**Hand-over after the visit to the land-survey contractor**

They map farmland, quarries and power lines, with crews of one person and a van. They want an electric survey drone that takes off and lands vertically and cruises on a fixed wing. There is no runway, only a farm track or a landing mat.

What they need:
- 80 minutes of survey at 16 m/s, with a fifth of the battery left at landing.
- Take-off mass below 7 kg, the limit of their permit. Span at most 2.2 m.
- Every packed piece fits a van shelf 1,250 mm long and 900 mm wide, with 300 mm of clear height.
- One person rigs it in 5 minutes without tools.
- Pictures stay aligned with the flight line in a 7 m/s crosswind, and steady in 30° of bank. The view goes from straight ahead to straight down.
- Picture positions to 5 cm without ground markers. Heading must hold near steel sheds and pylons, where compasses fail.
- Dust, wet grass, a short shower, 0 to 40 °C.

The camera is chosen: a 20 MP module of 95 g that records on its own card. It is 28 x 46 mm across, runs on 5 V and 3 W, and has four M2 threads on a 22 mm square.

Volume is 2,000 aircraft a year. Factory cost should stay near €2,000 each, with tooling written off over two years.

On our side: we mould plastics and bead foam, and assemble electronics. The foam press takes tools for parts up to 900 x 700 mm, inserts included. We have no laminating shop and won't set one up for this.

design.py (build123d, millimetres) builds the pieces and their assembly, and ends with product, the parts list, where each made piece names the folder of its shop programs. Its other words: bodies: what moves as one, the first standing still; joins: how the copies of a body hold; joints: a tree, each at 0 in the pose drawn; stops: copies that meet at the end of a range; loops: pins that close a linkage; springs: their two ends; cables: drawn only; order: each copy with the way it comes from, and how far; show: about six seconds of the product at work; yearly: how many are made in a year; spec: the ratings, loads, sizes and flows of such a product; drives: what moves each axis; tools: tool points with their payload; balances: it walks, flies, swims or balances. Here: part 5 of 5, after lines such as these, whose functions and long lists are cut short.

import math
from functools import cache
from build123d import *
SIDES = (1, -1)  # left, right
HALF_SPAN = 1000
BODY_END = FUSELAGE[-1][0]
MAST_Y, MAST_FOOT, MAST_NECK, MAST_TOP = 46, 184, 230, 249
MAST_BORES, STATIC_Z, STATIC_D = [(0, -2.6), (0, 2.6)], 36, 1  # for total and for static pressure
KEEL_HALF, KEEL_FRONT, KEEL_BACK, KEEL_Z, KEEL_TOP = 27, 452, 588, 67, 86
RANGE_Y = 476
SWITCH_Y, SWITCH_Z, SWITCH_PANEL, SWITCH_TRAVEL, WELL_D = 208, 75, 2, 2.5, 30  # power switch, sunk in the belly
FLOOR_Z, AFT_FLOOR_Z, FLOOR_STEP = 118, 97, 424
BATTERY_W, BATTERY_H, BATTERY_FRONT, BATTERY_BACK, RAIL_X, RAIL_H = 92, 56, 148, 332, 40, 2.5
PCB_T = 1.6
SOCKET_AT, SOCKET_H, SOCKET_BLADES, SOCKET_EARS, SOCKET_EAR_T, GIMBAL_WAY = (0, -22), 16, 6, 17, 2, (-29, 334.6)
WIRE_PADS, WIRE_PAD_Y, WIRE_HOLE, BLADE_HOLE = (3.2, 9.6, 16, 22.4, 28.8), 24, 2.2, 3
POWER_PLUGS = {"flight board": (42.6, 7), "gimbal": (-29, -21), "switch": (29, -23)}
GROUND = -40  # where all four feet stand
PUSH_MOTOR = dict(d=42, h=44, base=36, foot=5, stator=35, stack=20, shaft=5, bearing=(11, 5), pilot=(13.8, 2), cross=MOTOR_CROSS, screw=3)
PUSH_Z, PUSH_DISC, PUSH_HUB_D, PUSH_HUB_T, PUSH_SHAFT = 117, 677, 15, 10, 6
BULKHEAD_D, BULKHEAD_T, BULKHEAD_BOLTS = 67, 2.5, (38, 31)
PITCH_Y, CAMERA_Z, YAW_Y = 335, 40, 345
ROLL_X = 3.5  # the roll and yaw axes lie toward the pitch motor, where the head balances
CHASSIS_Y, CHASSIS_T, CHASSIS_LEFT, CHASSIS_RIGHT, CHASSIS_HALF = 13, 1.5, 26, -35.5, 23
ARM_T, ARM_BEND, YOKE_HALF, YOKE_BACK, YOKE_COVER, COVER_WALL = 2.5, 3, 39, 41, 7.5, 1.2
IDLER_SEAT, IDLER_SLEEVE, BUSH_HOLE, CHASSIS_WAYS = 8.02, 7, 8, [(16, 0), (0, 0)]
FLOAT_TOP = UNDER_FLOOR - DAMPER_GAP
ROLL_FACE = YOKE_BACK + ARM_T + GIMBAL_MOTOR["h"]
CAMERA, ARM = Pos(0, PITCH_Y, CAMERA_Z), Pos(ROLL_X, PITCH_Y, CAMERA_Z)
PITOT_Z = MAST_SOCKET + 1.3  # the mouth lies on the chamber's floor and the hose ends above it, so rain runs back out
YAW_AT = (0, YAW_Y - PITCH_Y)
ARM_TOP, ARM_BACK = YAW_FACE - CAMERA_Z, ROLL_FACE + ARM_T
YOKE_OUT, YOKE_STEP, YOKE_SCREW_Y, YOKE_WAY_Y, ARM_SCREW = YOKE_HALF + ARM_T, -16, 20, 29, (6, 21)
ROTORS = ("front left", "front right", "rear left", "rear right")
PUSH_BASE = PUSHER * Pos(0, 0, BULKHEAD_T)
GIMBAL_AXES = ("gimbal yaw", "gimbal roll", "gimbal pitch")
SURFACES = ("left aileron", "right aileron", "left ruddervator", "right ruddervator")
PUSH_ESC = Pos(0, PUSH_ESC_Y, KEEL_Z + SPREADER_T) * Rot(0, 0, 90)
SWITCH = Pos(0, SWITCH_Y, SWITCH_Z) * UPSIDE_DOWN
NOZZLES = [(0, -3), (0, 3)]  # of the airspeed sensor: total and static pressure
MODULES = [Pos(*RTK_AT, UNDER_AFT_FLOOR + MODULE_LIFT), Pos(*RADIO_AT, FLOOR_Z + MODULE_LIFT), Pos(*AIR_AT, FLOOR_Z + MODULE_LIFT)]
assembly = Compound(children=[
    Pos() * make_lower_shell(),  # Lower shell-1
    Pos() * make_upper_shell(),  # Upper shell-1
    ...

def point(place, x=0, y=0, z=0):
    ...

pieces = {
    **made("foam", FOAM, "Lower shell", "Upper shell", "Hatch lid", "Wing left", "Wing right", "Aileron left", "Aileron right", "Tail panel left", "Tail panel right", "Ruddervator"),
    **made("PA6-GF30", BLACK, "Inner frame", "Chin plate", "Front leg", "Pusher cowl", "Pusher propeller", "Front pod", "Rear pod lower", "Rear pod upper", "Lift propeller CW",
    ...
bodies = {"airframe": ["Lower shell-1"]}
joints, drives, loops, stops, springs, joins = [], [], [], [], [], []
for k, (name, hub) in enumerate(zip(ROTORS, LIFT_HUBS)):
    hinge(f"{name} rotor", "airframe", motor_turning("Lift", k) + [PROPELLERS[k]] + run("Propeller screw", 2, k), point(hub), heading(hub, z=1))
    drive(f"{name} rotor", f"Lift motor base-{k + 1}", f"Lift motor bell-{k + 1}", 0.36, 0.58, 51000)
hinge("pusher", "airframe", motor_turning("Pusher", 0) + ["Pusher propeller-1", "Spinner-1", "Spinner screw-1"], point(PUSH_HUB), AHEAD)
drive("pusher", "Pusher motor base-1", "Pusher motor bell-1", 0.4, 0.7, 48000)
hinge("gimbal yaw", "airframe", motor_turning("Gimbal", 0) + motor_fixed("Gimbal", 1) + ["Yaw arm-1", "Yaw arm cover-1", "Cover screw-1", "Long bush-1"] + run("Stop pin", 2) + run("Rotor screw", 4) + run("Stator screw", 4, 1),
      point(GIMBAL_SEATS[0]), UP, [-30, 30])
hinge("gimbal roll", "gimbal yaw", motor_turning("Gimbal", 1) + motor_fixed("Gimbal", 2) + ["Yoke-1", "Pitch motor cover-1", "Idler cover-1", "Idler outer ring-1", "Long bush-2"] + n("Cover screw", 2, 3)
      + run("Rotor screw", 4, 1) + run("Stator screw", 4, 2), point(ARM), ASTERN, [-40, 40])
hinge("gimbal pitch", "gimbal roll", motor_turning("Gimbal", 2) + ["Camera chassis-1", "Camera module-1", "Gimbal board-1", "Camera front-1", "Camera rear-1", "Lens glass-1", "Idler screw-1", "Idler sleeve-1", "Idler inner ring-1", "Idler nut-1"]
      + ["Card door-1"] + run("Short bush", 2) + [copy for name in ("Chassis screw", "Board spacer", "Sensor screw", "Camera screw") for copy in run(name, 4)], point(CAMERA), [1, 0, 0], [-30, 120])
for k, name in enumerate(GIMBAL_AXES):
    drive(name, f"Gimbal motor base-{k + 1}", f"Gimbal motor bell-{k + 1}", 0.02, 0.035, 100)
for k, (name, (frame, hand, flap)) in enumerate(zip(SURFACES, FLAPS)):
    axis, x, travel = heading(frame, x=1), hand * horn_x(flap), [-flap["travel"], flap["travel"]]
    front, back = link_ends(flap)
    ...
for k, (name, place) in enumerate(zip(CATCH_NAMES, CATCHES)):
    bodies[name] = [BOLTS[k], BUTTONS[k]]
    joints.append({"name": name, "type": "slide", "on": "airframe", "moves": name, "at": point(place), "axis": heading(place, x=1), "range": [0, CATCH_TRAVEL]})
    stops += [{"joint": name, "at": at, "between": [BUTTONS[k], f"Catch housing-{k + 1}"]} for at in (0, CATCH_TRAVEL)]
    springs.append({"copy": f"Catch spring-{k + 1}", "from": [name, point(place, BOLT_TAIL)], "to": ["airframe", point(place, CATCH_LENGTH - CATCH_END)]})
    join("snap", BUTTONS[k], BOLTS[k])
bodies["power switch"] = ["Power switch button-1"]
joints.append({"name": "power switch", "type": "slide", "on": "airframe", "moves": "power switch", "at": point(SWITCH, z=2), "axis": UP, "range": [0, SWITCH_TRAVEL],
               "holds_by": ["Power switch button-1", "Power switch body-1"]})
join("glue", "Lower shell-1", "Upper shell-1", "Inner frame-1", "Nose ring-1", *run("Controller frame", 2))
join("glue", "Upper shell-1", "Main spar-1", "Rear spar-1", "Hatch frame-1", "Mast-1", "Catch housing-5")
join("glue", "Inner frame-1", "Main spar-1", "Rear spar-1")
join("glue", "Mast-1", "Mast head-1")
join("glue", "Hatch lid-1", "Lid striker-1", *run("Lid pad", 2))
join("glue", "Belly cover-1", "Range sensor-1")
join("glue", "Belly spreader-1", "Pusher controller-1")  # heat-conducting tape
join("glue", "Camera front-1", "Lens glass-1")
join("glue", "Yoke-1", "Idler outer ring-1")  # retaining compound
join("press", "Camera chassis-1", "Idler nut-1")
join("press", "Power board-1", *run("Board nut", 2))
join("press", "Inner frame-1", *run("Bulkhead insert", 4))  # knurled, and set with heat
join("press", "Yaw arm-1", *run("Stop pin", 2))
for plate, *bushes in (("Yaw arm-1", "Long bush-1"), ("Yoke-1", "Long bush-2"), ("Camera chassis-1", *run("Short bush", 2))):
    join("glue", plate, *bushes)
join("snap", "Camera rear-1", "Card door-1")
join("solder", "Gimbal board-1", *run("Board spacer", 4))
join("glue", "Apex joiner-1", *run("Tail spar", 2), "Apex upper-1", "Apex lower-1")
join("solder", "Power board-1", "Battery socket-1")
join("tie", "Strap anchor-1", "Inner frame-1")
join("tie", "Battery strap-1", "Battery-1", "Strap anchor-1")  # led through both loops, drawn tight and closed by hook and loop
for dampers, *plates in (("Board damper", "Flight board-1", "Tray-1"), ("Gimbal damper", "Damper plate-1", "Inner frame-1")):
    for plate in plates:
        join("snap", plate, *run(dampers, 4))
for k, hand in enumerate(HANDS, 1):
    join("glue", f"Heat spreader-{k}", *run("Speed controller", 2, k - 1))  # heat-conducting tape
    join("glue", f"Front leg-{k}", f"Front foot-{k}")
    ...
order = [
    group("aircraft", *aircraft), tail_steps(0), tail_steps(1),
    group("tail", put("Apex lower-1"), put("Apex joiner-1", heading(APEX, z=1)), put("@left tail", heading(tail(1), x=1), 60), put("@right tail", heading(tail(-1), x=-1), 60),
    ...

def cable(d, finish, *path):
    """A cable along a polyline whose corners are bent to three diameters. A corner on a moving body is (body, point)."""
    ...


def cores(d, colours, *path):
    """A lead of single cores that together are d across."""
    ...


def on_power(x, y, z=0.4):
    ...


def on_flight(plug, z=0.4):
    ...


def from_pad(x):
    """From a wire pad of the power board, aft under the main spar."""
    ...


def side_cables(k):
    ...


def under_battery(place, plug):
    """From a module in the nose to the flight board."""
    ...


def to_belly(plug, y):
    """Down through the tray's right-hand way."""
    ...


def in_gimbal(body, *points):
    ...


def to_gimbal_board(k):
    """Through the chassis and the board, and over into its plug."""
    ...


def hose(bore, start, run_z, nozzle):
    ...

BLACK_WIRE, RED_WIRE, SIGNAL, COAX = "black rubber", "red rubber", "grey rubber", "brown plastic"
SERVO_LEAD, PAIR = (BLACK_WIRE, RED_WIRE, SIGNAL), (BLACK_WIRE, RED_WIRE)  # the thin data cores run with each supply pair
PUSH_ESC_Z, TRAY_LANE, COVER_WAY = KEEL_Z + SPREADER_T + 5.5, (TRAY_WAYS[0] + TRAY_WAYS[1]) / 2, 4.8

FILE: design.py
# Rails, all from the power board. The lit power switch in the belly is the stop button: it opens the pack's own output switch, and so cuts every drive.
# The pack is dead until it is pressed, and the controllers also stop when their signal is lost.
#   22 V, fused battery, 7.4 A in cruise, 45 A in hover and 160 A for seconds, by the blade connector and the shunts: five 40 A speed controllers, a 16 AWG pair each
#   12 V, 5 A converter: gimbal motors (3 x 1 A at peak), gimbal board and camera (0.3 A), by a 4 A fuse and a 5 A plug
#   6 V, 5 A converter: four servos (1.2 A each at stall), each by its own resettable fuse, 3 A contact in the link and 2 A plug; the switch's lamp
#   5 V, 3 A converter: flight board and modules (1 A), by two 3 A contacts; four more return this rail and the servos' (6 A at most)
# Lift motors (33 A peak): the two controllers in each inner wing, three 18 AWG PTFE cores in one sleeve through saddle and boom; PWM from the flight board
# Pusher (30 A peak): its controller on the belly spreader, three cores in one sleeve, and the encoder's lead. At zero throttle the controller turns the blades level,
#   holds them there, and reports it to the flight board, which doesn't land before
# Aileron servos: flight board, wing socket and plug.  Ruddervator servos: flight board, boom, boom socket and tail plug
# Gimbal motors with their encoders and drivers, and gimbal board: a 12 V pair and CAN, from each motor's socket on by its own plugged lead to the next
# Camera: 5 V, trigger and shutter signal from the gimbal board; it records on its microSD card, which comes out by the card door
# RTK receiver, radio, range sensor: UARTs of the flight board.  Airspeed sensor and compass: I2C, and a pitot and a static hose sealed into the mast.  GNSS antennas: coax
# A motor's sleeve or a signal lead is drawn as one cable, though it holds several cores
# Power and motor leads have bullet plugs, and every lead a loop of slack, so that boards, tray, controllers and booms come out; these are left undrawn
cables = [
    *side_cables(0), *side_cables(1),
    *(cable(3, finish, *from_pad(s * WIRE_PADS[0]), (s * WIRE_PADS[0], 505, 129.6), (s * TRAY_LANE, 535, 129.6), (s * TRAY_LANE, 535, PUSH_ESC_Z), point(PUSH_ESC, -14, -s * 10.5, 5.5))
      for s, finish in zip(SIDES, (RED_WIRE, BLACK_WIRE))),
    cable(1.6, SIGNAL, *to_belly("pusher", 543), point(PUSH_ESC, 4, 10.5, 5.5)),
    cable(1.6, SIGNAL, point(PUSH_ESC, 15, 4, 8), (-TRAY_LANE, 562, 88), (-TRAY_LANE, 564, PUSH_Z), (0, 588, PUSH_Z), point(PUSH_BASE, z=-PUSH_MOTOR["pilot"][1] - 5)),
    cable(4, BLACK_WIRE, point(PUSH_ESC, 15, -4, 8), (TRAY_LANE, 562, 88), (TRAY_LANE, 564, PUSH_Z - 9), (0, 592, PUSH_Z - 13), (0, BODY_END + BULKHEAD_T + 3, PUSH_Z - 13)),
    *cores(1.6, PAIR, *to_belly("range", 530), (-9, RANGE_Y + 20, KEEL_Z + 7), (-9, RANGE_Y + 6, KEEL_Z + 7)),
    *cores(2.4, PAIR, on_flight("rtk"), on_flight("rtk", 11), point(MODULES[0], 0, -4, 18), point(MODULES[0], 0, -4, PCB_T + 4)),
    *under_battery(MODULES[1], "radio"), *under_battery(MODULES[2], "airspeed"),
    cable(4, SIGNAL, on_power(*POWER_PLUGS["flight board"]), on_power(*POWER_PLUGS["flight board"], 20), on_power(42, 28, 20), on_power(41, 34, 6), on_power(38, 52, 0),
          (0, 440, 126), (*on_flight("power board")[:2], 124), on_flight("power board")),
    *cores(1.6, PAIR, on_power(*POWER_PLUGS["switch"]), on_power(*POWER_PLUGS["switch"], 11), (POWER_PLUGS["switch"][0], BATTERY_BACK + 3, 135.6), (POWER_PLUGS["switch"][0], BATTERY_BACK + 3, FLOOR_Z + 1.2),
           (POWER_PLUGS["switch"][0], 305, FLOOR_Z + 1.2), (26, 250, FLOOR_Z + 1.2), (0, SWITCH_Y, FLOOR_Z + 1.2), point(SWITCH, z=-33)),
    hose(MAST_BORES[0], MAST_NECK + PITOT_Z + 5, 165, NOZZLES[0]), hose(MAST_BORES[1], MAST_FOOT + 12, 169.5, NOZZLES[1]),
    *cores(2, PAIR, on_power(*POWER_PLUGS["gimbal"]), on_power(*POWER_PLUGS["gimbal"], 20), (*GIMBAL_WAY, 144.6), (*GIMBAL_WAY, FLOAT_TOP + 5.5), (ROLL_X, YAW_Y, FLOAT_TOP + 5.5), (ROLL_X, YAW_Y, FLOAT_TOP - 3)),
    *cores(1.6, PAIR, (ROLL_X, YAW_Y, FLOAT_TOP - 7), *in_gimbal("gimbal yaw", (0, YAW_AT[1], ARM_TOP - 4), (0, 38, ARM_TOP - 17), (0, 50.5, ARM_TOP - 7.5), (0, ARM_BACK + COVER_WAY, 28),
                                                                 (0, ARM_BACK + COVER_WAY, 0), (0, ROLL_FACE - 2, 0))),
    *cores(1.4, PAIR, *in_gimbal("gimbal yaw", (0, ROLL_FACE - 6, 0)), *in_gimbal("gimbal roll", (ROLL_X, YOKE_BACK - 2, 0), (YOKE_HALF - 5, YOKE_BACK - 2, 0), (YOKE_HALF - 2, YOKE_WAY_Y, 0), (YOKE_OUT + 4, YOKE_WAY_Y, 0),
                                                                                  (YOKE_OUT + 4, 21, 5.5), (YOKE_OUT + 4, 0, 0), (YOKE_HALF - 2, 0, 0))),
    *cores(1.2, PAIR, *in_gimbal("gimbal roll", (YOKE_HALF - 6, 0, 0)), *in_gimbal("gimbal pitch", (CHASSIS_WAYS[0][0], 0, 0)), *to_gimbal_board(0)),
    *cores(1.2, PAIR, *in_gimbal("gimbal pitch", (0, CHASSIS_Y - 3, 0)), *to_gimbal_board(1)),
]

# Joints, springs and cables are set on the ground with the aircraft.
for spot in [*(entry["at"] for entry in joints + loops), *(spring[end][1] for spring in springs for end in ("from", "to")), *(stage[1] for wire in cables for stage in wire["through"])]:
    spot[2] = round(spot[2] - GROUND, 4)

SPIN = dict(zip((f"{name} rotor" for name in ROTORS), (-1, 1, 1, -1)))

product = {
    "name": "VTOL fixed-wing survey drone",
    "yearly": 2000,
    "pieces": pieces,
    "bodies": bodies,
    "joins": joins,
    "joints": joints,
    "loops": loops,
    "stops": stops,
    "springs": springs,
    "drives": drives,
    "cables": cables,
    "order": order,
    "tools": [{"on": "Camera module-1", "at": point(Pos(0, 0, -GROUND) * CAMERA), "payload_kg": 0}],  # the payload is the camera itself, which is among the pieces
    "balances": True,  # it flies
    "show": [
        {"move": {name: 1440 * way for name, way in SPIN.items()}, "seconds": 1.5, "steady": True},
        {"move": {**{name: 2520 * way for name, way in SPIN.items()}, "pusher": 1080, "gimbal pitch": 90, "left ruddervator servo": -25, "right ruddervator servo": -25}, "seconds": 1.2, "steady": True},
        {"move": {"pusher": 2160, "left aileron servo": 20, "right aileron servo": -20, "left ruddervator servo": 25, "right ruddervator servo": -15, "gimbal roll": 30, "gimbal yaw": 28}, "seconds": 1.2, "steady": True},
        {"move": {"pusher": 3240, "left aileron servo": -20, "right aileron servo": 20, "left ruddervator servo": -15, "right ruddervator servo": 25, "gimbal roll": -30, "gimbal yaw": -28}, "seconds": 1.2, "steady": True},
        {"move": {**{name: 3960 * way for name, way in SPIN.items()}, "pusher": 3600, **{f"{name} servo": 0 for name in SURFACES}, **{name: 0 for name in GIMBAL_AXES}}, "seconds": 1.5, "steady": True},
    ],
    # At that mass the rotors lift 1.9 times the weight, and the battery lasts 90 minutes at 16 m/s with a fifth in reserve.
    "spec": {"grams": 6000, "size": [2 * HALF_SPAN, None, 374], "volts": 22.2},
}
